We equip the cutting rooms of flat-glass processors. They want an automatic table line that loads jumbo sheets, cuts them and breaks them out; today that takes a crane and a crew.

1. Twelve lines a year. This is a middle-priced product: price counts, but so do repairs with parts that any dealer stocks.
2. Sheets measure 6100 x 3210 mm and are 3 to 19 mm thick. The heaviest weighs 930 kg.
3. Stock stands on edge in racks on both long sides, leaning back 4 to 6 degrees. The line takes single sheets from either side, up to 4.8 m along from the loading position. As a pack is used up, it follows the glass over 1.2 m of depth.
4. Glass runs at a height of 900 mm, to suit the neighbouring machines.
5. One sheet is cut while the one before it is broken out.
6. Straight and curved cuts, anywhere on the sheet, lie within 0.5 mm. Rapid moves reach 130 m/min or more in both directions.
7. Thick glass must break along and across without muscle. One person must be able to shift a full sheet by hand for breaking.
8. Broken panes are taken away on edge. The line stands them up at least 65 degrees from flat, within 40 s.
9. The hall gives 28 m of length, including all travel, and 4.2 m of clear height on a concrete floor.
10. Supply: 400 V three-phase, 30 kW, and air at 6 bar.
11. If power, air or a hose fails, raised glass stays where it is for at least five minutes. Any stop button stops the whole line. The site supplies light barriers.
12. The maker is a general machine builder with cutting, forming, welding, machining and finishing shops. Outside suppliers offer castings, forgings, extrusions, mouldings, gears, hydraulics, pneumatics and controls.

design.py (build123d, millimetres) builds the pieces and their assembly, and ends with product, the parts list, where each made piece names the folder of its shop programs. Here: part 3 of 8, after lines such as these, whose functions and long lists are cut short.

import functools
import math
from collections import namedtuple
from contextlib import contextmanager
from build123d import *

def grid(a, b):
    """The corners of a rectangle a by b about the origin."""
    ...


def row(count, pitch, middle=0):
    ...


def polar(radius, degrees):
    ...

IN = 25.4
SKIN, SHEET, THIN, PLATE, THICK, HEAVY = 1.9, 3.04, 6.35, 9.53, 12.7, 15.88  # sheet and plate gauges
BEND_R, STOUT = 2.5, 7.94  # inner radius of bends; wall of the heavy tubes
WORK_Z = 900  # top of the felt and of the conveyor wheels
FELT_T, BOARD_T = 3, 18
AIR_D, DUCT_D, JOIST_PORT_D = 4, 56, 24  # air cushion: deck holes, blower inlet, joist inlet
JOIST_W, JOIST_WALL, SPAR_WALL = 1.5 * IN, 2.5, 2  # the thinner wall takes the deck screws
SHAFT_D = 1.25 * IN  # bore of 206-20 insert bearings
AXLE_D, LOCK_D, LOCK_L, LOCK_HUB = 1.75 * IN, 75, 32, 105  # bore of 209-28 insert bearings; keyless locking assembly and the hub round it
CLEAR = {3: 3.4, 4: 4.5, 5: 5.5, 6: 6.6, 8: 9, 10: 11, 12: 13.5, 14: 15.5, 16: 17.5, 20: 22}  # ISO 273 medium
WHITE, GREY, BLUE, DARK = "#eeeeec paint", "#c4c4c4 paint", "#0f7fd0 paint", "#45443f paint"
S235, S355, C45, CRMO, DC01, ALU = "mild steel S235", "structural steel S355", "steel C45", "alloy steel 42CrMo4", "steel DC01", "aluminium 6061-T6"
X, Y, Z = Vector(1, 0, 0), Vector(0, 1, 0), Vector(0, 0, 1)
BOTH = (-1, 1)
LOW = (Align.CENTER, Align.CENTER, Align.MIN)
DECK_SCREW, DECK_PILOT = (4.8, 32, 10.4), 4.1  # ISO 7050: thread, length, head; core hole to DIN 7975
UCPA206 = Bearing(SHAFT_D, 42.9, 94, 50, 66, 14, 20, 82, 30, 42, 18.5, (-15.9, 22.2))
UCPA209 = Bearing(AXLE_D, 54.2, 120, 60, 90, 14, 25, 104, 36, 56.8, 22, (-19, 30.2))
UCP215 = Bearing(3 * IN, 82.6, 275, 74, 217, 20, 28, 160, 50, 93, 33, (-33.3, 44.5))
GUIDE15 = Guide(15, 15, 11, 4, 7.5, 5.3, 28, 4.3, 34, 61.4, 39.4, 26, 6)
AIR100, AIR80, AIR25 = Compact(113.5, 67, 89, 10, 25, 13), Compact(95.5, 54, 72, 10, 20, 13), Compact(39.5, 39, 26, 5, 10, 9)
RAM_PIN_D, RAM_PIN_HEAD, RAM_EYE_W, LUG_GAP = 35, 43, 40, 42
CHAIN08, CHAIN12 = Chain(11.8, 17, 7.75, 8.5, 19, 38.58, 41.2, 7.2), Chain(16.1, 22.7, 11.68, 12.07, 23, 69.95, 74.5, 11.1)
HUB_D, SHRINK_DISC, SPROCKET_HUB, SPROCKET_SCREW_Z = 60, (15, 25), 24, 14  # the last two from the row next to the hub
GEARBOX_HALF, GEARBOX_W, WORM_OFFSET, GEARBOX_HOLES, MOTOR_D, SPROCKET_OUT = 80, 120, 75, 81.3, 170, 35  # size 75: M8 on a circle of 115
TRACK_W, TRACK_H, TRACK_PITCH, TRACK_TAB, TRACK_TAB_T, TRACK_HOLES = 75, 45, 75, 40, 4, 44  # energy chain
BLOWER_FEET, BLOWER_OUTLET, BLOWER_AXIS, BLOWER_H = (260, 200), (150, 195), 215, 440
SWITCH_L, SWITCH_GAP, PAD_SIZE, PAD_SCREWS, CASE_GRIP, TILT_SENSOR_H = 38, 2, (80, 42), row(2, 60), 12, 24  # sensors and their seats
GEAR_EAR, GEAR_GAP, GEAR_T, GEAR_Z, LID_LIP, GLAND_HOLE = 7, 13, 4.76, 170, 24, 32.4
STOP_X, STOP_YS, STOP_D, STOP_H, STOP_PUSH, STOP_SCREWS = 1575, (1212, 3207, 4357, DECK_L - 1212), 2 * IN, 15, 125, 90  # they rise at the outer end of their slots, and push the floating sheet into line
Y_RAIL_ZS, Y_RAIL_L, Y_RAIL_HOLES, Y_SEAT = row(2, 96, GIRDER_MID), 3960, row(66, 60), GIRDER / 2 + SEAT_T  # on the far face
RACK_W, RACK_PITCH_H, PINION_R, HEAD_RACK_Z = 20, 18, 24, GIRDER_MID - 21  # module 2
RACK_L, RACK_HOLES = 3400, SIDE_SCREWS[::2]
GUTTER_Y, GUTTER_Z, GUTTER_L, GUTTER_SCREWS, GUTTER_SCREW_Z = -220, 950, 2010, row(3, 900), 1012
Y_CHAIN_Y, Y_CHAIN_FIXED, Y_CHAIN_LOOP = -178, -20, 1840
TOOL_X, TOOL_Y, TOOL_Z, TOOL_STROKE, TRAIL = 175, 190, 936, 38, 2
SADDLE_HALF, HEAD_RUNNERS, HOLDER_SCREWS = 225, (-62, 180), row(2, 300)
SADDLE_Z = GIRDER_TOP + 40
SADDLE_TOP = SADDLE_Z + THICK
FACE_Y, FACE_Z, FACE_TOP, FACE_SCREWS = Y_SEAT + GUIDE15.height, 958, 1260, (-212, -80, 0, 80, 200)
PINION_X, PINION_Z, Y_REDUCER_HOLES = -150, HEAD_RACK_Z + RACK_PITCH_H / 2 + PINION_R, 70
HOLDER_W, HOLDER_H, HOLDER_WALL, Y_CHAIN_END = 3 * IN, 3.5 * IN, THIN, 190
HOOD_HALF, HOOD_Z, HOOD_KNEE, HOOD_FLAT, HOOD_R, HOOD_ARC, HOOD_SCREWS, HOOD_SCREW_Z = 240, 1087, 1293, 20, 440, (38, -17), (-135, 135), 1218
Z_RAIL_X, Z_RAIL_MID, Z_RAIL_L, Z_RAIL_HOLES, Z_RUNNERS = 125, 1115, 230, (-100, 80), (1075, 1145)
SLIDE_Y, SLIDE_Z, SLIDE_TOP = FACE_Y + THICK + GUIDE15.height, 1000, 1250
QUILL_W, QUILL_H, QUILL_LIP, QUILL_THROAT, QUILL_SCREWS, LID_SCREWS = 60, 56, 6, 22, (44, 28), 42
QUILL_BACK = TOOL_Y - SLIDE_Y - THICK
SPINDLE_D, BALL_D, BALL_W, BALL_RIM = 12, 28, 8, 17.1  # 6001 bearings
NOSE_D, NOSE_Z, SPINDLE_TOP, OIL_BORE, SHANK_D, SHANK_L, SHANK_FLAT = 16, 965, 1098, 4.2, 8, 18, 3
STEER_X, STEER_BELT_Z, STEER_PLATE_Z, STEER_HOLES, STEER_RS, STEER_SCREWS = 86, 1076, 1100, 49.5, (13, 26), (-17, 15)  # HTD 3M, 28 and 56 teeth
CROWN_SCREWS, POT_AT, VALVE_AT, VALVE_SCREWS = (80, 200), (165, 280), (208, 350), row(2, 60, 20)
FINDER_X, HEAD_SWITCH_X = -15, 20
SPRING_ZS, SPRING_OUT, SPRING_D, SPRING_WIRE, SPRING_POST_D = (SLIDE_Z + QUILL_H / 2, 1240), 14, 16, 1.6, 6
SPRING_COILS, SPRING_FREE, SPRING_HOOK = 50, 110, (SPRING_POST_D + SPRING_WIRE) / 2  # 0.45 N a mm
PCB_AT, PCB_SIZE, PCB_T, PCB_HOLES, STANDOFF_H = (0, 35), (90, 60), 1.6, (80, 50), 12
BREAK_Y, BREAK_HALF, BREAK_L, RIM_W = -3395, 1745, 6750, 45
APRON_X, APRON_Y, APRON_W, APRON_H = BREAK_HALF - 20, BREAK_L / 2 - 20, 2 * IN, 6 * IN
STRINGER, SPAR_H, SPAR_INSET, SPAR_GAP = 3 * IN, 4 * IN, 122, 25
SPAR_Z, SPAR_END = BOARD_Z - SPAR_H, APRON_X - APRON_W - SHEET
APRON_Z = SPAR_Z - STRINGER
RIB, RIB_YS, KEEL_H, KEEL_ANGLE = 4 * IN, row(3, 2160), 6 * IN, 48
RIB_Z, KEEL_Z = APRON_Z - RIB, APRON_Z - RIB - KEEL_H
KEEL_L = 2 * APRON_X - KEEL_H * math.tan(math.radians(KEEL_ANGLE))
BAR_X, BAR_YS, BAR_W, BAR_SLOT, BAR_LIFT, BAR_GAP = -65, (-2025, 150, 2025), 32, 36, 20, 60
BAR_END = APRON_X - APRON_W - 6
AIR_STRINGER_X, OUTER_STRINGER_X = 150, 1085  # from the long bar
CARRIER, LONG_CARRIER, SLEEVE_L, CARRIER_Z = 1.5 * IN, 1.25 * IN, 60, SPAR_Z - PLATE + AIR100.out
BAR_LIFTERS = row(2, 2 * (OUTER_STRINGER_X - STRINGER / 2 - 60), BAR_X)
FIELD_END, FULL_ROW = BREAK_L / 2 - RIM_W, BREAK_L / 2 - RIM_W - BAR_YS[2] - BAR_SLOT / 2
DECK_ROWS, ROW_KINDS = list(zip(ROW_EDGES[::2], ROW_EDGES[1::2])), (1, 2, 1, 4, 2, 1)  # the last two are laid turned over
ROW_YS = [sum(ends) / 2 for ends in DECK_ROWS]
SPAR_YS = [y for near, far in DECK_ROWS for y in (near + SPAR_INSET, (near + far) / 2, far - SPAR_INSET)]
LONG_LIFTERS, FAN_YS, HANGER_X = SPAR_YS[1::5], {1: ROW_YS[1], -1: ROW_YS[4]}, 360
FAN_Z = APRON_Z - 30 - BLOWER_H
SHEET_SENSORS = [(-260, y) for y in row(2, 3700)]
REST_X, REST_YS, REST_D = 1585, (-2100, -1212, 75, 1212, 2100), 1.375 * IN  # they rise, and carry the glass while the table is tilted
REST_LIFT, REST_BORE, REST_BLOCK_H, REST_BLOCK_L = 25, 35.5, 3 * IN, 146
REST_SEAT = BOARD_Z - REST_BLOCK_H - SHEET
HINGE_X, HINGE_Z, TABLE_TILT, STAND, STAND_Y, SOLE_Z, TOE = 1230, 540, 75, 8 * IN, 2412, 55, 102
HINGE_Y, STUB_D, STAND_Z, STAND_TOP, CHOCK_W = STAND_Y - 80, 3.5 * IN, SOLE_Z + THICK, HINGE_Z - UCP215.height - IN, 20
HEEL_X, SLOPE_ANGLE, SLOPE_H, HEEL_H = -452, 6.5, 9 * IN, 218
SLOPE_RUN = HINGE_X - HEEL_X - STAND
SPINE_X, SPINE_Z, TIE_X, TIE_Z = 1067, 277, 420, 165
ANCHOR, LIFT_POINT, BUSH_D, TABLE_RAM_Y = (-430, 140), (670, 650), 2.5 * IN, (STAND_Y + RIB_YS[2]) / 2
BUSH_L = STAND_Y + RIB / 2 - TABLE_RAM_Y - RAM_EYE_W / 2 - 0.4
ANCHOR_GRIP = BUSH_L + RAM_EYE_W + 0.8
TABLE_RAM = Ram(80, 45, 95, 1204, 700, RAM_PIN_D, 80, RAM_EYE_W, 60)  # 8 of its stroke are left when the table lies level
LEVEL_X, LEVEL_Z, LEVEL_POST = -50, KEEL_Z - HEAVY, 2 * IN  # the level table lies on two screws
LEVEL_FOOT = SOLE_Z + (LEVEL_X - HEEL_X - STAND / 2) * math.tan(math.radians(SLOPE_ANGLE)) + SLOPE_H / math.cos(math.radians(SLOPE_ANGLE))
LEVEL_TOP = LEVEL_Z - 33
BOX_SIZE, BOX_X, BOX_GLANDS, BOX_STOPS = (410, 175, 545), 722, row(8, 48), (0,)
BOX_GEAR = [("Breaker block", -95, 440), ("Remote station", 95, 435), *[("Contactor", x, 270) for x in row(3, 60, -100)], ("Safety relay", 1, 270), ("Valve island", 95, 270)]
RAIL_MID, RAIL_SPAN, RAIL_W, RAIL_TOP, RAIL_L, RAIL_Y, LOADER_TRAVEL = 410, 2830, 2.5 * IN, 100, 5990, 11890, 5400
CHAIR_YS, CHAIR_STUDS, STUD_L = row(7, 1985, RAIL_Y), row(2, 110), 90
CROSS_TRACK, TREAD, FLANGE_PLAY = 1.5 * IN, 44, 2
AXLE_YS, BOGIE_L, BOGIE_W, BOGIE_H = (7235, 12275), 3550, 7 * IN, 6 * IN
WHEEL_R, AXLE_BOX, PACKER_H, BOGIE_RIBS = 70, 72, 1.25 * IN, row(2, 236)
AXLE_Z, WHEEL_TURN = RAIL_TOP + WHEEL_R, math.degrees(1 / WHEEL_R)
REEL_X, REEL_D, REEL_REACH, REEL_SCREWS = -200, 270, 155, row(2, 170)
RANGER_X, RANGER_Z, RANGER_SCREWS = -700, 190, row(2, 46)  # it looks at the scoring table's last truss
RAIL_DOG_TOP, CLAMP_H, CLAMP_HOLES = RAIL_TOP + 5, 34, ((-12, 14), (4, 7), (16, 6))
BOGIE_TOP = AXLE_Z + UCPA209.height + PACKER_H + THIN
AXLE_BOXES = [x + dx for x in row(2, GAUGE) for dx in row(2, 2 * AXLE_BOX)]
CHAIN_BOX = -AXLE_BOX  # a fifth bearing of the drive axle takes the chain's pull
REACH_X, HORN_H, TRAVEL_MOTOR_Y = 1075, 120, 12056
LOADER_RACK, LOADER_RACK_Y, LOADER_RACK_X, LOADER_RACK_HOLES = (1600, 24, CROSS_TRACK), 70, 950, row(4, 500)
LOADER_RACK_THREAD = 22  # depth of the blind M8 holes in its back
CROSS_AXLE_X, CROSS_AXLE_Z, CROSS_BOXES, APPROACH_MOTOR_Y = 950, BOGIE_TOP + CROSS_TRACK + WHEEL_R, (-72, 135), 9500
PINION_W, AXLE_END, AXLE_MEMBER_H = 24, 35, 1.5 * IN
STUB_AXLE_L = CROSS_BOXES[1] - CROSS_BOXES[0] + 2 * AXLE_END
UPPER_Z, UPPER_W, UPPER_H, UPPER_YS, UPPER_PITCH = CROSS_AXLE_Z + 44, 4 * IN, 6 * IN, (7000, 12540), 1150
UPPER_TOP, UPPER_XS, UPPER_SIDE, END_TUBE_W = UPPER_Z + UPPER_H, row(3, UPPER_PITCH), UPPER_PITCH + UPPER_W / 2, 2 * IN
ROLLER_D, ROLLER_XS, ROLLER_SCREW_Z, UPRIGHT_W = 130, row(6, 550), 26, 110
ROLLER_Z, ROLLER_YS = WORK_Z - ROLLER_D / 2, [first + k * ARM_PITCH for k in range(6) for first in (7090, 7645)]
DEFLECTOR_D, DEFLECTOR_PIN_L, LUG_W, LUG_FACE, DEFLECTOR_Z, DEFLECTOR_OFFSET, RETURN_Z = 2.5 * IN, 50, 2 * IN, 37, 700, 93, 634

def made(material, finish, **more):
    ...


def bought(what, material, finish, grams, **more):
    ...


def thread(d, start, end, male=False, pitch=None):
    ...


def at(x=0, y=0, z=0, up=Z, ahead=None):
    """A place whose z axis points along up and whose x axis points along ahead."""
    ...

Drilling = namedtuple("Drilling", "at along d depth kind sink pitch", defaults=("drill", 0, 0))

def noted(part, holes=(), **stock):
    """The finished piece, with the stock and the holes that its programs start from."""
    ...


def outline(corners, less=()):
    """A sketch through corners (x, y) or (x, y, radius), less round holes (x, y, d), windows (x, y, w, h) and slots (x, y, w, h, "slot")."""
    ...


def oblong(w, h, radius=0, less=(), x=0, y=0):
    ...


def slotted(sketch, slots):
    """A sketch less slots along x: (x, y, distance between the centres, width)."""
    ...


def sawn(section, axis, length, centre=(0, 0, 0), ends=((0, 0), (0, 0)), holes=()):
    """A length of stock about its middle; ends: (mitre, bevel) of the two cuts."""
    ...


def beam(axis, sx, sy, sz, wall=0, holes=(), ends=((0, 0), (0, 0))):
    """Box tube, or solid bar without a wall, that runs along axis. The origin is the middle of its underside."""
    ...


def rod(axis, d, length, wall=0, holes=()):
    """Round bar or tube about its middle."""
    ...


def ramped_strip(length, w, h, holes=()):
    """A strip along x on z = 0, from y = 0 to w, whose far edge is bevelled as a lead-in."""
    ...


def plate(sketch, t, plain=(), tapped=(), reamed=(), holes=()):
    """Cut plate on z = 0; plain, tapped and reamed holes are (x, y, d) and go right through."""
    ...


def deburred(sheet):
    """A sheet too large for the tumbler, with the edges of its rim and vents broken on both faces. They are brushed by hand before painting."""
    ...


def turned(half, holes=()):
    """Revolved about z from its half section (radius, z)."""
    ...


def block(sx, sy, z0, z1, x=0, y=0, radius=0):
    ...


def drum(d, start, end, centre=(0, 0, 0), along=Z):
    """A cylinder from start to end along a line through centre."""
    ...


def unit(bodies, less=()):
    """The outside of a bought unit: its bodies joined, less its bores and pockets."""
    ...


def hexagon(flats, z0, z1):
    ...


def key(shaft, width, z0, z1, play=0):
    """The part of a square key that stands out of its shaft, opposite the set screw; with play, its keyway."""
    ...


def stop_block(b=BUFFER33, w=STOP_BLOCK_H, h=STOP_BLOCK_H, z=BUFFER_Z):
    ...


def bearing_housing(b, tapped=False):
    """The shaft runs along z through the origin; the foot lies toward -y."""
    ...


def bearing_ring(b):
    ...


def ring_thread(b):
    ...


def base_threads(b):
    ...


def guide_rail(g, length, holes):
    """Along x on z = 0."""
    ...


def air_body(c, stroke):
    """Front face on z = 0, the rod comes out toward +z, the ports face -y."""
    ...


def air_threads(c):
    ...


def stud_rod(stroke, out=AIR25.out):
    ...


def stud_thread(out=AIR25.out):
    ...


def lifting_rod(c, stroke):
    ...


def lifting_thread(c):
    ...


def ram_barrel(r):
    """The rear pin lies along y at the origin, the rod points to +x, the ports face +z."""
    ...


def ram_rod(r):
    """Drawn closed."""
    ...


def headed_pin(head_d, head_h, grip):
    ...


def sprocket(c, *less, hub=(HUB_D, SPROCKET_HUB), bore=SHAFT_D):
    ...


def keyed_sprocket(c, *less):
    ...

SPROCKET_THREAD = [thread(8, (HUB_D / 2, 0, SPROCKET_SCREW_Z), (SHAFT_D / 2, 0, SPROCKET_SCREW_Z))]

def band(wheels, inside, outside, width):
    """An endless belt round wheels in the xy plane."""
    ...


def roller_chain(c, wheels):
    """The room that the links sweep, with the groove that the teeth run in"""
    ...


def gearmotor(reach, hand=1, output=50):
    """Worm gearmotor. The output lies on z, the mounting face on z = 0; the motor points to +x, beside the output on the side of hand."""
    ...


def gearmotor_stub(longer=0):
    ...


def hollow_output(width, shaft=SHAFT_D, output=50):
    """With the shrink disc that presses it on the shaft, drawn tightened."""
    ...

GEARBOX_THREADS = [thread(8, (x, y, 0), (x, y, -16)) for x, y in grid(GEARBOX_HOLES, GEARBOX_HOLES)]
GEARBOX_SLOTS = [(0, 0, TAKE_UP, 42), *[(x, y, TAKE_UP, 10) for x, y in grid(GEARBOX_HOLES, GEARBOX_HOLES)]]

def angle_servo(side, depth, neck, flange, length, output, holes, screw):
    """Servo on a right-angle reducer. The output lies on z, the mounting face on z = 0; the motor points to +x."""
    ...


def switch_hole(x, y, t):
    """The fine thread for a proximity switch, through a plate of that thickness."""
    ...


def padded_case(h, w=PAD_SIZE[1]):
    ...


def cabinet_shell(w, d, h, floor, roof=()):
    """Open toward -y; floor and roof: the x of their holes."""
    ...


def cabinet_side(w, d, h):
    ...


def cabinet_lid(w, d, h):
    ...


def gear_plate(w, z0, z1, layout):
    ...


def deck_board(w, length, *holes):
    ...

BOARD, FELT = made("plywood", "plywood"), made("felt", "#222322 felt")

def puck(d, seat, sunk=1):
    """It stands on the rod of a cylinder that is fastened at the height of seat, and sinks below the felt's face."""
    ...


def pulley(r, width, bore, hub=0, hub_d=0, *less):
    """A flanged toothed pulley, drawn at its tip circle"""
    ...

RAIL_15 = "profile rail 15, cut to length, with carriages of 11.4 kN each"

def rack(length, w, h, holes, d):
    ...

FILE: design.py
@bought("rack set module 2: rack 20 x 20, two lengths of 1700, and pinion of 24 teeth", C45, "blackened steel", 9400)
def make_head_rack():
    return rack(RACK_L, RACK_PITCH_H, RACK_W, RACK_HOLES, 6)


@bought("rack set module 2: rack 20 x 20, two lengths of 1700, and pinion of 24 teeth", C45, "blackened steel", 240, threads=[thread(6, (19, 0, 21), (11, 0, 21))])
def make_head_pinion():
    return unit([drum(2 * PINION_R - 0.4, 0, 16), drum(38, 16, 26)], [drum(22, 0, 26), key(22, 6, 0, 26, 0.2), drum(6, 0, 30, (0, 0, 21), X)])


HEAD_SERVO = "AC servo motor 400 V 1.5 kW, 4.8 N m, absolute encoder, on a right-angle planetary reducer 3:1"


@bought(HEAD_SERVO, "aluminium", "black paint", 9500, threads=[thread(6, (x, y, 0), (x, y, -12)) for x, y in grid(Y_REDUCER_HOLES, Y_REDUCER_HOLES)])
def make_head_servo():
    return angle_servo(90, 124, 25, 100, 190, 35, Y_REDUCER_HOLES, 6)


@bought(HEAD_SERVO, "steel", "steel", 800)
def make_head_servo_shaft():
    return unit([drum(35, -124, 0), drum(22, 0, 38), key(22, 6, 11, 36)])


@made(ALU, "aluminium")
def make_saddle_plate():
    holes = [(x, GUTTER_Y + HOLDER_W / 2, CLEAR[6]) for x in HOLDER_SCREWS]
    edges = [Drilling((x, FACE_Y, THICK / 2), -Y, 6, 15, "blind tap") for x in FACE_SCREWS]
    return plate(oblong(2 * SADDLE_HALF, FACE_Y - GUTTER_Y, 4, y=(FACE_Y + GUTTER_Y) / 2), THICK, holes, [(PCB_AT[0] + u, PCB_AT[1] + v, 4) for u, v in grid(*PCB_HOLES)], holes=edges)


@made(ALU, "aluminium")
def make_chain_holder():
    y = Y_CHAIN_Y - GUTTER_Y - HOLDER_W / 2
    holes = [Drilling((x, 0, 0), Z, 6, HOLDER_WALL, "tap") for x in HOLDER_SCREWS]
    holes += [Drilling((Y_CHAIN_END - TRACK_TAB / 2, v, HOLDER_H), -Z, 6, HOLDER_WALL, "tap") for v in row(2, TRACK_HOLES, y)]
    holes += [Drilling((x, -HOLDER_W / 2, HOOD_SCREW_Z - SADDLE_TOP), Y, 6, HOLDER_WALL, "tap") for x in HOOD_SCREWS]
    return beam("X", 2 * SADDLE_HALF, HOLDER_W, HOLDER_H, HOLDER_WALL, holes)


@made(ALU, "aluminium")
def make_face_plate():
    holes = [(x + u, z + v, CLEAR[4]) for x in HEAD_RUNNERS for z in Y_RAIL_ZS for u, v in grid(GUIDE15.holes, GUIDE15.holes)] + [(x, SADDLE_Z + THICK / 2, CLEAR[6]) for x in FACE_SCREWS]
    holes += [(PINION_X, PINION_Z, 40), *[(PINION_X + u, PINION_Z + v, CLEAR[6]) for u, v in grid(Y_REDUCER_HOLES, Y_REDUCER_HOLES)]]
    tapped = [(Z_RAIL_X, Z_RAIL_MID + z, 4) for z in Z_RAIL_HOLES] + [(FINDER_X, z, 4) for z in row(2, 30, 1015)] + [(TOOL_X, SPRING_ZS[1], 5)]
    rim = [(-SADDLE_HALF, FACE_Z, 4), (SADDLE_HALF, FACE_Z, 4), (SADDLE_HALF, FACE_TOP), (60, FACE_TOP), (-35, SADDLE_TOP + 10, 20), (-SADDLE_HALF, SADDLE_TOP + 10, 4)]
    return plate(outline(rim), THICK, holes, tapped, holes=[switch_hole(HEAD_SWITCH_X, PINION_Z, THICK), *[Drilling((x, FACE_TOP, THICK / 2), -Y, 6, 15, "blind tap") for x in CROWN_SCREWS]])


@made(ALU, "aluminium")
def make_crown_plate():
    y = SLIDE_Y + THICK / 2
    holes = [(x, FACE_Y + THICK / 2, CLEAR[6]) for x in CROWN_SCREWS] + [(Z_RAIL_X, y, 14), *[(Z_RAIL_X + s * AIR25.holes / 2, y + s * AIR25.holes / 2, CLEAR[5]) for s in BOTH]]
    holes += [(VALVE_AT[0], VALVE_AT[1] + v, CLEAR[5]) for v in VALVE_SCREWS]
    rim = [(60, FACE_Y), (234, FACE_Y), (234, 430, 6), (180, 430, 6), (120, 320, 20), (60, 180, 20)]
    return deburred(plate(outline(rim), THICK, holes, [(*POT_AT, 12)]))


@bought(RAIL_15, "bearing steel", "ground steel", 330)
def make_tool_rail():
    return guide_rail(GUIDE15, Z_RAIL_L, Z_RAIL_HOLES)


@made(ALU, "aluminium")
def make_tool_slide():
    holes = [(Z_RAIL_X + u, z + v, CLEAR[4]) for z in Z_RUNNERS for u, v in grid(GUIDE15.holes, GUIDE15.holes)]
    holes += [(TOOL_X + u, SLIDE_Z + QUILL_H / 2 + v, CLEAR[5]) for u, v in grid(*QUILL_SCREWS)]
    holes += [(STEER_X + u, STEER_PLATE_Z + THICK / 2, CLEAR[6]) for u in STEER_SCREWS]  # wide, so that the belt can be tensioned
    left, right = STEER_X - 35, TOOL_X + QUILL_W / 2
    rim = [(100, SLIDE_Z, 4), (right, SLIDE_Z, 4), (right, 1080, 10), (Z_RAIL_X + 15, SLIDE_TOP), (Z_RAIL_X - 15, SLIDE_TOP), (left, 1125, 10), (left, 1085, 10)]
    return plate(outline(rim), THICK, holes, [(TOOL_X, SPRING_ZS[0], 5)], holes=[Drilling((Z_RAIL_X, SLIDE_TOP, THICK / 2), -Y, 6, 15, "blind tap")])


@bought("spring anchor M5, shank 6 x 23, with a low socket head", "steel", "blackened steel", 8, threads=[thread(5, (0, 0, -9.5), (0, 0, 0), True)])
def make_spring_post():
    return unit([drum(5, -9.5, 0), drum(SPRING_POST_D, 0, 23), drum(8, 23, 26)], [hexagon(3, 23.5, 26)])

@made("spring steel", "steel")
def make_lifting_spring():
    """It holds the tool slide's 36 N up when the air is off: 49 N raised, 66 N lowered. Its hooks lie round the two posts."""
    length = SPRING_ZS[1] - SPRING_ZS[0] + 2 * SPRING_HOOK
    with BuildPart() as coil:
        Cylinder(SPRING_D / 2, length, align=LOW)
        Cylinder(SPRING_D / 2 - SPRING_WIRE, length, align=LOW, mode=Mode.SUBTRACT)
        with Locations(*[at(0, 0, z, Y) for z in (SPRING_HOOK, length - SPRING_HOOK)]):
            Cylinder(SPRING_POST_D / 2, 2 * SPRING_D, mode=Mode.SUBTRACT)
    return noted(coil.part, process="spring", length=length)


TOOL_ROD_OUT = FACE_TOP + THICK - SLIDE_TOP


@bought("low-friction compact air cylinder 25 x 40, with stud M6, 295 N at 6 bar", "aluminium", "aluminium", 240, threads=air_threads(AIR25))
def make_tool_cylinder():
    return air_body(AIR25, 40)


@bought("low-friction compact air cylinder 25 x 40, with stud M6, 295 N at 6 bar", "stainless steel", "stainless steel", 60, threads=stud_thread(TOOL_ROD_OUT))
def make_tool_cylinder_rod():
    return stud_rod(40, TOOL_ROD_OUT)


@made(ALU, "gold anodised aluminium")
def make_spindle_housing():
    with BuildPart() as housing:
        with Locations((0, -QUILL_BACK, 0)):
            Box(QUILL_W, QUILL_BACK + QUILL_W / 2, QUILL_H, align=(Align.CENTER, Align.MIN, Align.MIN))
        with Locations((0, 0, QUILL_H)):
            CounterBoreHole(QUILL_THROAT / 2, BALL_D / 2, QUILL_H - QUILL_LIP)
        chamfer(housing.edges().filter_by(GeomType.CIRCLE).sort_by(Axis.Z)[-1], 0.5)
    holes = [Drilling((x, -QUILL_BACK, QUILL_H / 2 + z), Y, 5, 14, "blind tap") for x, z in grid(*QUILL_SCREWS)]
    return noted(housing.part, holes + [Drilling((0, y, QUILL_H), -Z, 4, 10, "blind tap") for y in row(2, LID_SCREWS)], process="mill")


@made("stainless steel 304", "stainless steel")
def make_spindle_lid():
    return plate(oblong(44, 56, 6), SHEET, [(0, 0, QUILL_THROAT), *[(0, y, CLEAR[4]) for y in row(2, LID_SCREWS)]])


@made(ALU, "aluminium")
def make_bearing_spacer():
    length = QUILL_H - QUILL_LIP - 2 * BALL_W
    return turned([(11.5, 0), (BALL_D / 2 - 0.1, 0), (BALL_D / 2 - 0.1, length - 0.5), (BALL_D / 2 - 0.6, length), (11.5, length)])


@bought("BEARING 6001", "bearing steel 100Cr6", "bright steel", 15)
def make_spindle_bearing():
    return unit([drum(BALL_D, 0, BALL_W)], [drum(BALL_RIM + 0.6, 0, BALL_W)])


@bought("BEARING 6001", "bearing steel 100Cr6", "bright steel", 7)
def make_spindle_bearing_ring():
    return unit([drum(BALL_RIM, 0, BALL_W)], [drum(SPINDLE_D, 0, BALL_W)])


@made("stainless steel 303", "stainless steel")
def make_spindle():
    """Hollow, for the cutting oil. Its origin is the nose's face."""
    seat, top, r = SLIDE_Z + QUILL_LIP - NOSE_Z, SPINDLE_TOP - NOSE_Z, SPINDLE_D / 2 + 0.004
    half = [(SHANK_D / 2, 0), (NOSE_D / 2 - 0.5, 0), (NOSE_D / 2, 0.5), (NOSE_D / 2, seat), (r, seat), (r, top - 0.5), (r - 0.5, top), (OIL_BORE / 2, top)]
    half += [(OIL_BORE / 2, 87.1), (SHANK_D / 2 - 0.1, 86), (SHANK_D / 2 - 0.1, SHANK_L + 2), (SHANK_D / 2, SHANK_L + 2)]  # drilled from both ends
    return turned(half, [Drilling((NOSE_D / 2, 0, SHANK_L / 2), -X, 4, 5, "tap"), Drilling((0, 0, top), -Z, 5, 9, "blind tap")])


@bought("glass scoring wheel, carbide 5.6 x 1.1 x 1.4, 145 degrees, on its pin in a castoring holder", "steel", "steel", 22)
def make_wheel_holder():
    """The set screw bears on the flat of its shank, which drives it and sets the wheel's direction."""
    axle = (0, TRAIL, TOOL_Z - NOSE_Z + 2.8)
    fork = block(7, 7, axle[2] - 1.8, -12, y=TRAIL)
    flat = block(SHANK_D, SHANK_D, 3, SHANK_L - 3, SHANK_FLAT + SHANK_D / 2)
    body = unit([drum(SHANK_D - 0.04, 0, SHANK_L), drum(13, -12, 0), fork], [flat, block(1.2, 8, axle[2] - 2, axle[2] + 4, y=TRAIL), drum(2, axle[2] + 3.5, SHANK_L)])
    return unit([body, drum(1.34, -1, 1, axle, X)])


@bought("glass scoring wheel, carbide 5.6 x 1.1 x 1.4, 145 degrees, on its pin in a castoring holder", "tungsten carbide", "dark grey steel", 0.3)
def make_scoring_wheel():
    return turned([(0.7, -0.55), (2.63, -0.55), (2.8, 0), (2.63, 0.55), (0.7, 0.55)])


@bought("rotary push-in fitting M5 for a hose of 4", "brass", "nickel", 12, threads=[thread(5, (0, 0, -5), (0, 0, 0), True)])
def make_oil_swivel():
    return unit([drum(5, -5, 0), hexagon(10, 0, 8), drum(9, 8, 22)], [drum(2.5, -5, 22)])


@made(ALU, "aluminium")
def make_steering_plate():
    edges = [Drilling((x, -QUILL_BACK, THICK / 2), Y, 5, 9, "blind tap") for x in STEER_SCREWS]
    return plate(oblong(70, QUILL_BACK + 34, 3, y=(34 - QUILL_BACK) / 2), THICK, [(0, 0, 50.3)], [(x, y, 5) for x, y in grid(STEER_HOLES, STEER_HOLES)], holes=edges)


@bought("AC servo motor 400 V 0.4 kW, 1.27 N m, 60 flange, absolute encoder", "aluminium", "black paint", 1100)
def make_steering_servo():
    body = [block(60, 60, 0, 7, radius=3), drum(50, -3, 0), block(58, 58, 7, 92, radius=27), drum(52, 92, 118), block(22, 18, 70, 112, y=33)]
    return unit(body, [drum(14.1, -3, 80), *[drum(CLEAR[5], 0, 7, (x, y, 0)) for x, y in grid(STEER_HOLES, STEER_HOLES)]])


@bought("AC servo motor 400 V 0.4 kW, 1.27 N m, 60 flange, absolute encoder", "steel", "steel", 200)
def make_steering_servo_shaft():
    return unit([drum(14, -42, 80)])


@bought("timing pulley HTD 3M, 28 teeth, bore 14", "aluminium", "aluminium", 30, threads=[thread(4, (13, 0, 13), (7, 0, 13))])
def make_steering_pinion():
    return pulley(STEER_RS[0], 9, 14, 18, 26, drum(4, 0, 26, (0, 0, 13), X))


@bought("timing pulley HTD 3M, 56 teeth, bore 12", "aluminium", "aluminium", 95, threads=[thread(4, (13, 0, 13), (6, 0, 13))])
def make_steering_pulley():
    return pulley(STEER_RS[1], 9, SPINDLE_D + 0.02, 18, 26, drum(4, 0, 26, (0, 0, 13), X))


@bought("timing belt HTD 306-3M-9", "rubber", "black rubber", 8)
def make_steering_belt():
    return band([(STEER_X, 0, STEER_RS[0]), (TOOL_X, 0, STEER_RS[1])], 0, 1.4, 9)


@bought("drip-feed oiler 250 ml with sight glass and 24 V valve, M12 spigot", "brass", "#8a6a58 plastic", 520, threads=[thread(12, (0, 0, -18), (0, 0, 0), True)])
def make_oil_pot():
    posts = [drum(7, 75, 182, (x, y, 0)) for x, y in grid(62, 62)]
    return unit([drum(12, -18, 0), hexagon(24, 0, 14), drum(40, 14, 75), block(78, 78, 75, 83, radius=8), drum(56, 83, 165), block(78, 78, 165, 173, radius=8), *posts], [drum(4, -18, 60)])


@bought("proportional pressure regulator with 5/2 valve, 24 V, 0 to 6 bar for a set point of 4 to 20 mA", "aluminium", "white paint", 900, threads=[thread(5, (0, y, 0), (0, y, -10)) for y in VALVE_SCREWS])
def make_pressure_valve():
    return unit([block(54, 220, -80, 0, radius=4)], [drum(5, -10, 0, (0, y, 0)) for y in VALVE_SCREWS])


@bought("optical edge sensor, laser, 24 V, with plug", "ABS", "black plastic", 70)
def make_edge_finder():
    return unit([block(24, 60, 0, 18, radius=2), drum(12, 30, 36, (0, 0, 9), -Y), drum(9, 30, 42, (0, 0, 9), Y)], [drum(CLEAR[4], 0, 18, (0, y, 0)) for y in row(2, 30)])


@bought("hexagon standoff M4 x 12, male and female", "brass", "nickel", 4, threads=[thread(4, (0, 0, -8), (0, 0, 0), True), thread(4, (0, 0, STANDOFF_H), (0, 0, STANDOFF_H - 8))])
def make_standoff():
    return unit([hexagon(7, 0, STANDOFF_H), drum(4, -8, 0)], [drum(4, STANDOFF_H - 8, STANDOFF_H)])


@made("FR4", "green plastic")
def make_head_circuit():
    """Switches the head's two valves, feeds its pressure regulator, and passes on the set point and the sensors."""
    with BuildPart() as board:
        Box(*PCB_SIZE, PCB_T, align=LOW)
        with GridLocations(*PCB_HOLES, 2, 2):
            Hole(4.3 / 2)
    return noted(board.part, process="board")


def hood_line(inset):
    """Points of the hood's section, inset from its outer face: foot, the knee's three, the crown's three."""
    knee, lean, r = Vector(GUTTER_Y + BEND_R, HOOD_KNEE), 90 + HOOD_ARC[0], BEND_R + SKIN
    crown = knee + Vector(polar(r - HOOD_R, lean)) + Vector(polar(HOOD_FLAT, HOOD_ARC[0]))
    return [Vector(GUTTER_Y - SKIN + inset, HOOD_Z), *[knee + Vector(polar(r - inset, a)) for a in (180, 90 + lean / 2, lean)],
            *[crown + Vector(polar(HOOD_R - inset, 90 + a)) for a in (HOOD_ARC[0], sum(HOOD_ARC) / 2, HOOD_ARC[1])]]


@made(DC01, BLUE)
def make_hood():
    outer, inner = hood_line(0), hood_line(SKIN)
    with BuildPart() as hood:
        with BuildSketch(Plane.YZ):
            with BuildLine():
                for p in (outer, inner):
                    Line(p[0], p[1])
                    ThreePointArc(*p[1:4])
                    Line(p[3], p[4])
                    ThreePointArc(*p[4:])
                Line(outer[0], inner[0])
                Line(outer[-1], inner[-1])
            make_face()
        extrude(amount=HOOD_HALF, both=True)
        with Locations(*[at(x, GUTTER_Y, HOOD_SCREW_Z, -Y) for x in HOOD_SCREWS]):
            Cylinder(CLEAR[6] / 2, 4 * SKIN, mode=Mode.SUBTRACT)
    return deburred(noted(hood.part, process="rolled sheet", thickness=SKIN))


@made(DC01, BLUE)
def make_hood_cheek():
    p, chain_top, behind = hood_line(SKIN), SADDLE_TOP + HOLDER_H + TRACK_H + 4, Y_CHAIN_Y + TRACK_W / 2 + 15
    with BuildSketch() as cheek:
        with BuildLine():
            ThreePointArc(*p[4:])
            Polyline(p[6], (p[6].X, SADDLE_TOP), (behind, SADDLE_TOP), (behind, chain_top), (GUTTER_Y, chain_top), p[1], p[3], p[4])
        make_face()
    return deburred(plate(cheek.sketch, SKIN))


# ======================================================================================================================
# Breakout table
# ======================================================================================================================
@bought("bolt-down levelling foot M16 x 60, base 100 with two holes of 11, 2000 kg", "steel", "#2c2c2c paint", 700, threads=[thread(16, (0, 0, 32), (0, 0, 90), True)])
def make_small_foot():
    return unit([turned([(0, 0), (50, 0), (50, 10), (16, 22), (8, 22), (8, 90), (0, 90)]), hexagon(19, 23, 32)], [drum(11, 0, 22, (0, y, 0)) for y in row(2, 74)])


@made(S235, WHITE)
def make_stand_sole():
    return deburred(plate(oblong(STAND + TOE, STAND, 8, x=-TOE / 2), THICK, tapped=[(x, 0, 16) for x in row(2, 200, -60)]))


@made(S235, WHITE)
def make_stand():
    return beam("Z", STAND, STAND, STAND_TOP - STAND_Z, THIN)


@made(S235, WHITE)
def make_stand_cap():
    """Notched round the sloping beam."""
    x, y, h, notch = UCP215.length / 2 + CHOCK_W + 5, HINGE_Y - STAND_Y, STAND / 2, -RIB / 2 - 2
    rim = [(-x, y - 42, 8), (x, y - 42, 8), (x, y + 42, 8), (h, h, 8), (1.5 - h, h, 8), (1.5 - h, notch), (-x, notch, 8)]
    return plate(outline(rim), IN, tapped=[(bolt, y, UCP215.screw) for bolt in row(2, UCP215.bolts)])


@made(S235, WHITE)
def make_bearing_chock():
    """Takes the rams' thrust off the pillow block's screws."""
    return plate(oblong(CHOCK_W, UCP215.width, 2), HEAVY)


@made(S235, WHITE)
def make_toe_gusset():
    return plate(outline([(0, 0), (0, TOE - 8), (8 - TOE, 0)]), THIN)


@made(S235, WHITE)
def make_toe_plate():
    return plate(oblong(math.hypot(TOE - 8, TOE - 8), STAND - 18), SHEET)


@made(S235, WHITE)
def make_sloping_beam():
    return beam("X", SLOPE_RUN / math.cos(math.radians(SLOPE_ANGLE)), RIB, SLOPE_H, 5, ends=((0, SLOPE_ANGLE), (0, SLOPE_ANGLE)))


@made(S235, WHITE)
def make_heel():
    return beam("Z", STAND, RIB, HEEL_H, THIN, [Drilling((ANCHOR[0] - HEEL_X, -RIB / 2, ANCHOR[1] - STAND_Z), Y, BUSH_D, RIB)])


@made(S235, WHITE)
def make_heel_sole():
    return plate(oblong(STAND, RIB, 9), THICK, tapped=[(0, 0, 16)])


@made(S355, WHITE)
def make_anchor_bush():
    return rod("Y", BUSH_D, BUSH_L, holes=[Drilling((0, -BUSH_L / 2, 0), Y, RAM_PIN_D, BUSH_L)])


@made(CRMO, WHITE)
def make_anchor_pin():
    return headed_pin(75, 10, ANCHOR_GRIP)


@made(S235, WHITE)
def make_base_spine():
    return beam("Y", RIB, 2 * STAND_Y - RIB, KEEL_H, 4)


@made(S235, WHITE)
def make_middle_leg():
    return beam("Z", RIB, RIB, SPINE_Z - STAND_Z, 4)


@made(S235, WHITE)
def make_middle_sole():
    return plate(oblong(RIB, RIB, 6), THICK, tapped=[(0, 0, 16)])


@made(S235, WHITE)
def make_side_apron():
    return beam("Y", APRON_W, APRON_Y - APRON_W / 2, APRON_H, 3, ends=((0, 0), (0, 45)))


@made(S235, WHITE)
def make_end_apron():
    return beam("X", 2 * APRON_X - APRON_W, APRON_W, APRON_H, 3, ends=((45, 0), (-45, 0)))


@made(S235, WHITE)
def make_lifting_rib():
    return beam("X", 2 * APRON_X, RIB, RIB, THIN, [Drilling((LIFT_POINT[0], -RIB / 2, LIFT_POINT[1] - RIB_Z), Y, BUSH_D, RIB)])


@made(S235, WHITE)
def make_hinge_keel():
    return beam("X", KEEL_L, RIB, KEEL_H, THIN, [Drilling((HINGE_X, -RIB / 2, HINGE_Z - KEEL_Z), Y, STUB_D, RIB)], ((0, -KEEL_ANGLE), (0, KEEL_ANGLE)))


@made(S235, WHITE)
def make_rib_cap():
    return plate(oblong(RIB, RIB, 5), SHEET)


@made(S235, WHITE)
def make_keel_cap():
    return plate(oblong(RIB, KEEL_H / math.cos(math.radians(KEEL_ANGLE)), 6), SHEET)


@made(S235, WHITE)
def make_level_post():
    h = LEVEL_TOP - LEVEL_FOOT
    return beam("Z", LEVEL_POST, RIB, h, holes=[Drilling((0, 0, h), -Z, 20, 50, "blind tap")], ends=((SLOPE_ANGLE, 0), (0, 0)))


@made(S355, WHITE)
def make_hinge_stub():
    r, shoulder = UCP215.bore / 2 - 0.01, HINGE_Y + UCP215.ring[0] - RIB_YS[2] + RIB / 2
    body = [(0, 0), (STUB_D / 2 - 1, 0), (STUB_D / 2 - 0.02, 1), (STUB_D / 2 - 0.02, shoulder - 1), (STUB_D / 2 - 1, shoulder)]
    return turned([*body, (r, shoulder), (r, shoulder + 81), (r - 1, shoulder + 82), (0, shoulder + 82)])


@bought("pillow block UCP215-48 with set screw, shaft 76.2", "cast iron", "#5f8782 paint", 5300)
def make_hinge_block():
    return bearing_housing(UCP215)


@bought("pillow block UCP215-48 with set screw, shaft 76.2", "bearing steel 100Cr6", "bright steel", 1150, threads=ring_thread(UCP215))
def make_hinge_block_ring():
    return bearing_ring(UCP215)


STRINGER_L = APRON_Y - APRON_W


def stringer(half=0, inlet=False):
    """Those beside the long bar lead the blowers' air to the spars."""
    holes = [Drilling((0, y - half * STRINGER_L / 2, STRINGER), -Z, JOIST_PORT_D, JOIST_WALL) for y in SPAR_YS if y * half > 0]
    if inlet:
        holes.append(Drilling((0, FAN_YS[-half] - half * (BLOWER_OUTLET[1] + STRINGER_L / 2), 0), Z, DUCT_D, JOIST_WALL))
    return beam("Y", STRINGER, STRINGER_L, STRINGER, JOIST_WALL, holes)


@made(S235, WHITE)
def make_stringer():
    return stringer()


@made(S235, WHITE)
def make_near_air_stringer():
    return stringer(-1)


@made(S235, WHITE)
def make_near_inlet_stringer():
    return stringer(-1, True)


@made(S235, WHITE)
def make_far_air_stringer():
    return stringer(1)


@made(S235, WHITE)
def make_far_inlet_stringer():
    return stringer(1, True)


def run_out(side, start, end):
    """Length and middle of what begins at start from the long bar and runs out to x = end on that side."""
    length = end - side * BAR_X - start
    return length, side * (end - length / 2)


def field_holes(side):
    """The x of a panel's screws and of its air holes."""
    w, middle = run_out(side, BAR_SLOT / 2, BREAK_HALF - RIM_W)
    return row(2, w - 600, middle), row(6, w / 6, middle)


def spar(side):
    """Capped at both ends, each leads air from its stringer to a line of holes in the deck, and takes two of its screws."""
    (length, middle), (screw_xs, air_xs) = run_out(side, SPAR_GAP, SPAR_END), field_holes(side)
    holes = [Drilling((x - middle, 0, SPAR_H), -Z, d, SPAR_WALL) for d, xs in ((AIR_D, air_xs), (DECK_PILOT, screw_xs)) for x in xs]
    port = Drilling((BAR_X + side * AIR_STRINGER_X - middle, 0, 0), Z, JOIST_PORT_D, SPAR_WALL)
    return beam("X", length, JOIST_W, SPAR_H, SPAR_WALL, [*holes, port])


@made(S235, WHITE)
def make_left_spar():
    return spar(-1)


@made(S235, WHITE)
def make_right_spar():
    return spar(1)


@made(S235, WHITE)
def make_blower_hanger():
    return beam("Z", JOIST_W, JOIST_W, SPAR_Z - FAN_Z, 3)


def field(side, k):
    """Width and length of a deck panel, and its screws, air holes, sensors and rests about its middle."""
    (w, x0), (near, far), (screwed, air) = run_out(side, BAR_SLOT / 2, BREAK_HALF - RIM_W), DECK_ROWS[k], field_holes(side)
    sensors, rests = ([(x - x0, y - ROW_YS[k]) for x, y in some if abs(x - x0) < w / 2 and near < y < far] for some in (SHEET_SENSORS, [(REST_X, y) for y in REST_YS]))
    spars = row(3, (far - near) / 2 - SPAR_INSET)
    return w, far - near, [(x - x0, y) for x in screwed for y in spars], [(x - x0, y) for x in air for y in spars], sensors, [(x, y, REST_BORE + 1.5) for x, y in rests]


def field_board(side, k):
    *sizes, sensors, rests = field(side, k)
    return deck_board(*sizes, [*[(x, y, 22.5) for x, y in sensors], *rests], k < 2)


def field_felt(side, k):
    w, length, _, air, sensors, rests = field(side, k)
    return plate(oblong(w, length, less=[*[(x, y, AIR_D) for x, y in air], *[(x, y, 36) for x, y in sensors], *rests]), FELT_T)


@BOARD
def make_left_row_1_board():
    return field_board(-1, 0)


@FELT
def make_left_row_1_felt():
    return field_felt(-1, 0)


@BOARD
def make_left_row_2_board():
    return field_board(-1, 1)


@FELT
def make_left_row_2_felt():
    return field_felt(-1, 1)


@BOARD
def make_left_row_4_board():
    return field_board(-1, 3)


@FELT
def make_left_row_4_felt():
    return field_felt(-1, 3)


@BOARD
def make_right_row_1_board():
    return field_board(1, 0)


@FELT
def make_right_row_1_felt():
    return field_felt(1, 0)


@BOARD
def make_right_row_2_board():
    return field_board(1, 1)


@FELT
def make_right_row_2_felt():
    return field_felt(1, 1)


@BOARD
def make_right_row_4_board():
    return field_board(1, 3)


@FELT
def make_right_row_4_felt():
    return field_felt(1, 3)


@made("beech", "beech")
def make_side_rim():
    return beam("Y", RIM_W, FIELD_END, WORK_Z - APRON_Z - APRON_H)


@made("beech", "beech")
def make_end_rim():
    return ramped_strip(2 * BREAK_HALF, RIM_W, WORK_Z - APRON_Z - APRON_H)


@bought("compact air cylinder 100 x 20, spring return, inside thread M12, 4500 N at 6 bar", "aluminium", "aluminium", 2100, threads=air_threads(AIR100))
def make_bar_cylinder():
    return air_body(AIR100, BAR_LIFT)


@bought("compact air cylinder 100 x 20, spring return, inside thread M12, 4500 N at 6 bar", "stainless steel", "stainless steel", 320, threads=lifting_thread(AIR100))
def make_bar_cylinder_rod():
    return lifting_rod(AIR100, BAR_LIFT)


@made(S235, WHITE)
def make_rest_guide():
    """Its origin lies under the bore; its far end is welded to the apron."""
    holes = [Drilling((0, 0, 0), Z, REST_BORE, REST_BLOCK_H), Drilling((0, 0, 0), Z, 48, 6, "counterbore"), *[Drilling((x, 0, 0), Z, 5, 12, "blind tap") for x in row(2, STOP_SCREWS)]]
    middle = (APRON_X - APRON_W - REST_X - REST_BLOCK_L / 2, 0, REST_BLOCK_H / 2)
    return sawn({"type": "rect", "w": 2.5 * IN, "h": REST_BLOCK_H}, "X", REST_BLOCK_L, middle, holes=holes)


REST_CYLINDER = "compact air cylinder 25 x 25, extended by its spring, drawn in with 220 N at 6 bar, with stud M6 and a reed switch 24 V"


@bought(REST_CYLINDER, "aluminium", "aluminium", 210, threads=air_threads(AIR25))
def make_rest_cylinder():
    """Without air or signal the rest stands up; the switch reports that it does."""
    return unit([air_body(AIR25, REST_LIFT), block(6, 5, -36, -14, 0.5 - AIR25.side / 2)])


@bought(REST_CYLINDER, "stainless steel", "stainless steel", 42, threads=stud_thread())
def make_rest_cylinder_rod():
    return stud_rod(REST_LIFT)


@made("acetal (POM)", "#8d8f92 plastic")
def make_sheet_rest():
    return puck(REST_D, REST_SEAT)


def bar_screws(length, middle=0):
    return row(3, length / 2 - 200, middle)


def carrier(size, length, lifters, screwed):
    holes = [h for x in lifters for h in (Drilling((x, 0, size), -Z, 20, 3), Drilling((x, 0, 0), Z, CLEAR[12], 3))]
    return beam("X", length, size, size, 3, holes + [Drilling((x, 0, 0), Z, CLEAR[5], size) for x in screwed])


def breaking_bar(length, z):
    return beam("X", length, BAR_W, WORK_Z - z, holes=[Drilling((x, 0, 0), Z, 3.5, 20, "pilot") for x in bar_screws(length)])


LONG_BAR_L, LONG_CARRIER_L = FIELD_END - 2, STRINGER_L - 6
CROSS_BAR_SCREWS = [x for side in BOTH for x in bar_screws(*run_out(side, BAR_GAP, BAR_END))]


@made(S235, GREY)
def make_cross_carrier():
    return carrier(CARRIER, 2 * BAR_END, BAR_LIFTERS, CROSS_BAR_SCREWS)


@made(S235, GREY)
def make_long_carrier():
    middle = LONG_CARRIER_L / 2
    return carrier(LONG_CARRIER, LONG_CARRIER_L, [y - middle for y in LONG_LIFTERS[2:]], bar_screws(LONG_BAR_L, LONG_BAR_L / 2 - middle))


@made(S235, "zinc steel")
def make_rod_sleeve():
    return rod("Z", 0.875 * IN, SLEEVE_L, 4.76)


@made("beech", "beech")
def make_left_cross_bar():
    return breaking_bar(run_out(-1, BAR_GAP, BAR_END)[0], CARRIER_Z + CARRIER)


@made("beech", "beech")
def make_right_cross_bar():
    return breaking_bar(run_out(1, BAR_GAP, BAR_END)[0], CARRIER_Z + CARRIER)


@made("beech", "beech")
def make_long_bar():
    return breaking_bar(LONG_BAR_L, CARRIER_Z + SLEEVE_L + LONG_CARRIER)


@bought("hydraulic cylinder 80 / 45 x 700 with hose-burst valves, 80 kN at 160 bar", "steel", "#2c2c2c paint", 21000)
def make_table_ram():
    return ram_barrel(TABLE_RAM)


@bought("hydraulic cylinder 80 / 45 x 700 with hose-burst valves, 80 kN at 160 bar", "steel", "chrome", 16000)
def make_table_ram_rod():
    return ram_rod(TABLE_RAM)


@made(DC01, WHITE)
def make_box_shell():
    return deburred(cabinet_shell(*BOX_SIZE, BOX_GLANDS, BOX_STOPS))


@made(DC01, WHITE)
def make_box_side():
    return deburred(cabinet_side(*BOX_SIZE))


@made(DC01, WHITE)
def make_box_panel():
    return gear_plate(BOX_SIZE[0], GEAR_Z, BOX_SIZE[2] - 30, BOX_GEAR)


@made(DC01, WHITE)
def make_box_lid():
    return deburred(cabinet_lid(*BOX_SIZE))


# ======================================================================================================================
# Loader
# ======================================================================================================================
@made(S355, DARK)
def make_floor_rail():
    """It bears a wheel's 21 kN between two chairs; once levelled it is grouted on site, which takes out the sag."""
    return beam("Y", RAIL_W, RAIL_L, RAIL_W)


@made(S235, DARK)
def make_rail_stop():
    return stop_block()


@made(S235, DARK)
def make_rail_sole():
    return plate(oblong(250, 60, 4), PLATE, [(x, 0, CLEAR[12]) for x in row(2, 210)], [(x, 0, 16) for x in CHAIR_STUDS])  # the plain holes take the floor's anchors


@made(S355, DARK)
def make_rail_chair():
    return plate(oblong(150, 60, 4), THICK, [(x, 0, CLEAR[16]) for x in CHAIR_STUDS])


@bought(f"ROD M16x{STUD_L}", "steel", "zinc steel", 120)
def make_rail_stud():
    return unit([drum(16, -STUD_L, 0)])


def bogie(more=()):
    """A channel with its back on z = 0 and its legs upward; it is fitted upside down."""
    holes = [Drilling((x, y, 0), Z, CLEAR[14], THIN) for x in AXLE_BOXES for y in row(2, UCPA209.bolts)]
    holes += [Drilling((LOADER_RACK_X + x, -LOADER_RACK_Y, 0), Z, CLEAR[8], THIN) for x in LOADER_RACK_HOLES]
    return sawn({"type": "channel", "w": BOGIE_W, "h": BOGIE_H, "wall": THIN}, "X", BOGIE_L, holes=[*holes, *more])


@made(S235, WHITE)
def make_near_bogie():
    reel = [Drilling((REEL_X + x, -BOGIE_W / 2, BOGIE_TOP - AXLE_Z), Y, CLEAR[8], THIN) for x in REEL_SCREWS]
    return bogie(reel + [Drilling((RANGER_X + x, BOGIE_W / 2, BOGIE_TOP - RANGER_Z), -Y, 4, THIN, "tap") for x in RANGER_SCREWS])


@made(S235, WHITE)
def make_far_bogie():
    box = [Drilling((CHAIN_BOX, y, 0), Z, CLEAR[14], THIN) for y in row(2, UCPA209.bolts)]
    return bogie([*box, Drilling((0, BOGIE_W / 2, BOGIE_TOP - AXLE_Z - CHAIN12.r), -Y, 30, THIN)])  # the chain's upper run passes here


@made(S235, WHITE)
def make_bogie_end():
    w = BOGIE_W / 2
    return plate(outline([(-w, -BOGIE_H), (w, -BOGIE_H), (w, HORN_H, 8), (w - 38, HORN_H, 8), (w - 38, 0, 10), (-w, 0)]), THICK)


@made(S235, WHITE)
def make_bogie_rib():
    """Ties the channel's legs together beside a wheel. Its origin is the axle, which is lifted in."""
    w, top, low, slot = BOGIE_W / 2 - THIN, BOGIE_TOP - THIN - AXLE_Z, BOGIE_TOP - BOGIE_H - AXLE_Z, AXLE_D / 2 + 5
    return plate(outline([(-w, low), (-slot, low), (-slot, slot, 25), (slot, slot, 25), (slot, low), (w, low), (w, top), (-w, top)]), PLATE)


@made(S355, WHITE)
def make_striker_plate():
    """Leads a buffer's thrust into two ribs of a bogie; the tilting table lies on two more."""
    return plate(oblong(2 * BOGIE_RIBS[1] + 24, BOGIE_H / 2, 4), HEAVY)


@made(S235, WHITE)
def make_carriage_beam():
    return beam("Y", BOGIE_H, AXLE_YS[1] - AXLE_YS[0] - BOGIE_W, BOGIE_H, STOUT)


@made(S355, DARK)
def make_cross_track():
    return beam("X", BOGIE_L, CROSS_TRACK, CROSS_TRACK)


@made(S235, WHITE)
def make_axle_packer():
    return beam("Y", 2.5 * IN, UCPA209.length, PACKER_H, holes=[Drilling((0, y, PACKER_H), -Z, CLEAR[14], PACKER_H) for y in row(2, UCPA209.bolts)])


@made(S235, WHITE)
def make_travel_motor_plate():
    edge = AXLE_YS[1] - BOGIE_W / 2 - TRAVEL_MOTOR_Y
    return plate(slotted(outline([(-75, -58, 10), (edge, -58), (edge, 90), (-75, 65, 10)]), GEARBOX_SLOTS), PLATE)


@made(CRMO, "bright steel")
def make_travel_axle():
    """From ground bar, h8, without hole or keyway: a wheel's 21 kN bend it with 88 MPa."""
    return rod("X", AXLE_D, 2 * (AXLE_BOXES[-1] + AXLE_END))


@bought("tapped-base bearing unit UCPA209-28 with set screw, shaft 44.45, static 21 kN", "cast iron", "#5f8782 paint", 1800, threads=base_threads(UCPA209))
def make_axle_box():
    return bearing_housing(UCPA209, tapped=True)


@bought("tapped-base bearing unit UCPA209-28 with set screw, shaft 44.45, static 21 kN", "bearing steel 100Cr6", "bright steel", 320, threads=ring_thread(UCPA209))
def make_axle_box_ring():
    return bearing_ring(UCPA209)

@bought("self-centring keyless locking assembly 44.45 x 75 x 32, 950 N m", "steel", "bright steel", 720)
def make_locking_assembly():
    """Drawn tightened. Slackened, it lets its wheel be set to the track's gauge."""
    heads = [drum(10, LOCK_L / 2, LOCK_L / 2 + 6, (*polar((AXLE_D + LOCK_D) / 4, 45 * k), 0)) for k in range(8)]
    return unit([drum(LOCK_D + 0.02, -LOCK_L / 2, LOCK_L / 2), *heads], [drum(AXLE_D - 0.02, -LOCK_L, LOCK_L)])


@made(C45, "bright steel")
def make_flanged_wheel():
    r, bore, hub, root = WHEEL_R, LOCK_D / 2, LOCK_HUB / 2, -TREAD / 2
    flange = [(bore, root - 10), (r + 7, root - 10), (r + 9, root - 8), (r + 9, root - 2), (r, root)]
    return turned([*flange, (r, -root - 2), (r - 2, -root), (hub, -root), (hub, 39), (hub - 1, 40), (bore, 40)])


TRAVEL_MOTOR = "worm gear motor 400 V 2.2 kW with brake and encoder, 20:1, 70 rpm, 230 N m"
APPROACH_MOTOR = "hollow-shaft worm gear motor 400 V 0.75 kW with shrink disc, brake and absolute encoder, 60:1, 23 rpm, 210 N m"
CONVEYOR_MOTOR = "worm gear motor 400 V 1.5 kW, 20:1, 70 rpm, 160 N m"


@bought(TRAVEL_MOTOR, "aluminium", "#4d6f6c paint", 34000, threads=GEARBOX_THREADS)
def make_travel_gearmotor():
    return gearmotor(450, -1)


@bought(TRAVEL_MOTOR, "steel", "steel", 2200)
def make_travel_gearmotor_shaft():
    return gearmotor_stub()


@bought("sprocket 12B-1, 23 teeth, bore 31.75 with keyway", C45, "steel", 1550, threads=SPROCKET_THREAD)
def make_travel_sprocket():
    return keyed_sprocket(CHAIN12)


@bought("sprocket 12B-1, 23 teeth, bored 75", C45, "steel", 1600)
def make_axle_sprocket():
    return sprocket(CHAIN12, hub=(LOCK_HUB, LOCK_L - CHAIN12.t / 2), bore=LOCK_D)


@bought("roller chain 12B-1, simplex, 46 pitches, 29 kN", "steel", "blackened steel", 1050)
def make_travel_chain():
    """It pulls 3.3 kN at the motor's rated torque."""
    return roller_chain(CHAIN12, [(y, 0, CHAIN12.r) for y in (TRAVEL_MOTOR_Y, AXLE_YS[1])])


@bought("spring cable reel for 6 m, with slip rings for 400 V 25 A, fieldbus and stop circuit", "steel", "grey paint", 14000)
def make_cable_reel():
    hub = (0, 0, REEL_REACH)
    bodies = [block(200, 80, 0, 10, radius=6), block(14, 70, 10, REEL_REACH, -62), drum(110, -130, 0, hub, X), drum(REEL_D - 70, -45, 45, hub, X), *[drum(REEL_D, x, x + 4, hub, X) for x in (-49, 45)]]
    return unit(bodies, [drum(CLEAR[8], 0, 10, (x, 0, 0)) for x in REEL_SCREWS])


@bought("strain-relief clamp for cables of 14, 7 and 6", "PA6", "black plastic", 110)
def make_feeder_clamp():
    """It takes the reel's pull."""
    return unit([padded_case(CLAMP_H)], [drum(d, -PAD_SIZE[1], PAD_SIZE[1], (x, 0, CLAMP_H / 2), Y) for x, d in CLAMP_HOLES])


@bought("laser distance sensor 24 V, range 10 m, with plug", "zinc alloy", "black paint", 290)
def make_travel_sensor():
    return unit([block(59, 42, 0, 34, radius=3), drum(12, 0, 43, (0, 0, 17), X)], [drum(26, 32, 34), *[drum(d, z, 34, (x, 0, 0)) for x in RANGER_SCREWS for d, z in ((CLEAR[4], 0), (8, 24))]])


APPROACH_RACK = "rack set module 2: rack 24 x 40 x 1600 with four tapped holes in its back, and pinion of 70 teeth"


@bought(APPROACH_RACK, C45, "blackened steel", 11300, threads=[thread(8, (x, 0, 0), (x, 0, LOADER_RACK_THREAD)) for x in LOADER_RACK_HOLES])
def make_approach_rack():
    """It is screwed on from below, so that its teeth run unbroken. Drawn up to its pitch line"""
    with BuildPart() as bar:
        Box(*LOADER_RACK, align=LOW)
        with Locations(*[at(x, 0, 0, -Z) for x in LOADER_RACK_HOLES]):
            Hole(8 / 2, LOADER_RACK_THREAD)
    return bar.part


@bought(APPROACH_RACK, C45, "blackened steel", 2300)
def make_approach_pinion():
    return unit([drum(2 * WHEEL_R - 0.4, -PINION_W / 2, PINION_W / 2), drum(LOCK_HUB, 0, LOCK_L - PINION_W / 2)], [drum(LOCK_D, -LOCK_L, LOCK_L)])


@made(S235, WHITE)
def make_upper_beam():
    return beam("Y", UPPER_W, UPPER_YS[1] - UPPER_YS[0], UPPER_H, STOUT)


@made(S235, WHITE)
def make_upper_end_tube():
    return beam("X", 2 * UPPER_SIDE, END_TUBE_W, UPPER_H, 4)


@made(S235, WHITE)
def make_cross_member():
    return beam("X", UPPER_PITCH - UPPER_W, UPPER_W, UPPER_H, STOUT)


@made(S355, WHITE)
def make_axle_member():
    holes = [Drilling((x, 0, 0), Z, CLEAR[14], AXLE_MEMBER_H) for x in row(2, UCPA209.bolts, CROSS_AXLE_X - UPPER_PITCH / 2)]
    return beam("X", UPPER_PITCH - UPPER_W, 2.75 * IN, AXLE_MEMBER_H, holes=holes)


def cross_axle(tracks):
    """From ground bar, h8, without hole or keyway."""
    return rod("Y", AXLE_D, tracks[-1] - tracks[0] + STUB_AXLE_L)


@made(CRMO, "bright steel")
def make_approach_shaft():
    return cross_axle(AXLE_YS)


@made(CRMO, "bright steel")
def make_stub_axle():
    return cross_axle(AXLE_YS[:1])


@made(S235, WHITE)
def make_approach_motor_plate():
    """Open below, so that the shaft is lifted in."""
    edge, low, slot = UPPER_PITCH - UPPER_W / 2 - CROSS_AXLE_X, UPPER_Z - CROSS_AXLE_Z, 25
    rim = [(-62, -58, 8), (-slot, -58), (-slot, 32, 24), (slot, 32, 24), (slot, -58), (62, -58, 8), (edge, low + 8), (edge, low + UPPER_H - 8), (-62, 62, 8)]
    return plate(outline(rim), PLATE, [(x, y, CLEAR[8]) for x, y in grid(GEARBOX_HOLES, GEARBOX_HOLES)])


@bought(APPROACH_MOTOR, "aluminium", "#4d6f6c paint", 22000, threads=GEARBOX_THREADS)
def make_approach_gearmotor():
    return gearmotor(370, output=60)


@bought(APPROACH_MOTOR, "steel", "steel", 1800)
def make_approach_gearmotor_output():
    return hollow_output(GEARBOX_W, AXLE_D, 60)


@made(S235, WHITE)
def make_bearing_upright():
    """Its origin lies level with the shaft."""
    w, foot = UPRIGHT_W / 2, UPPER_TOP - ROLLER_Z
    return plate(outline([(-w, foot), (w, foot), (w, 52, 5), (-w, 52, 5)]), HEAVY, [(0, z, CLEAR[14]) for z in row(2, UCPA206.bolts)])


@made(C45, "bright steel")
def make_conveyor_shaft():
    return rod("X", SHAFT_D, 2 * ROLLER_XS[-1] + 40)


@bought("conveyor wheel 130 x 34, rubber on an aluminium hub, bore 31.75", "aluminium", "#555555 plastic", 620, threads=[thread(8, (HUB_D / 2, 0, ROLLER_SCREW_Z), (SHAFT_D / 2, 0, ROLLER_SCREW_Z))])
def make_conveyor_wheel():
    half = [(SHAFT_D / 2, -17), (ROLLER_D / 2, -17, 11), (ROLLER_D / 2, 17, 11), (HUB_D / 2, 17), (HUB_D / 2, 35), (SHAFT_D / 2, 35)]
    return unit([turned(half)], [drum(8, 0, HUB_D, (0, 0, ROLLER_SCREW_Z), X)])


@made(S235, WHITE)
def make_deflector_lug():
    """The lower hole is for the chain's return."""
    return beam("Z", IN, LUG_W, DEFLECTOR_Z - UPPER_TOP + 22, holes=[Drilling((IN / 2, 0, z - UPPER_TOP), -X, 16, IN, "tap") for z in (DEFLECTOR_Z, RETURN_Z)])
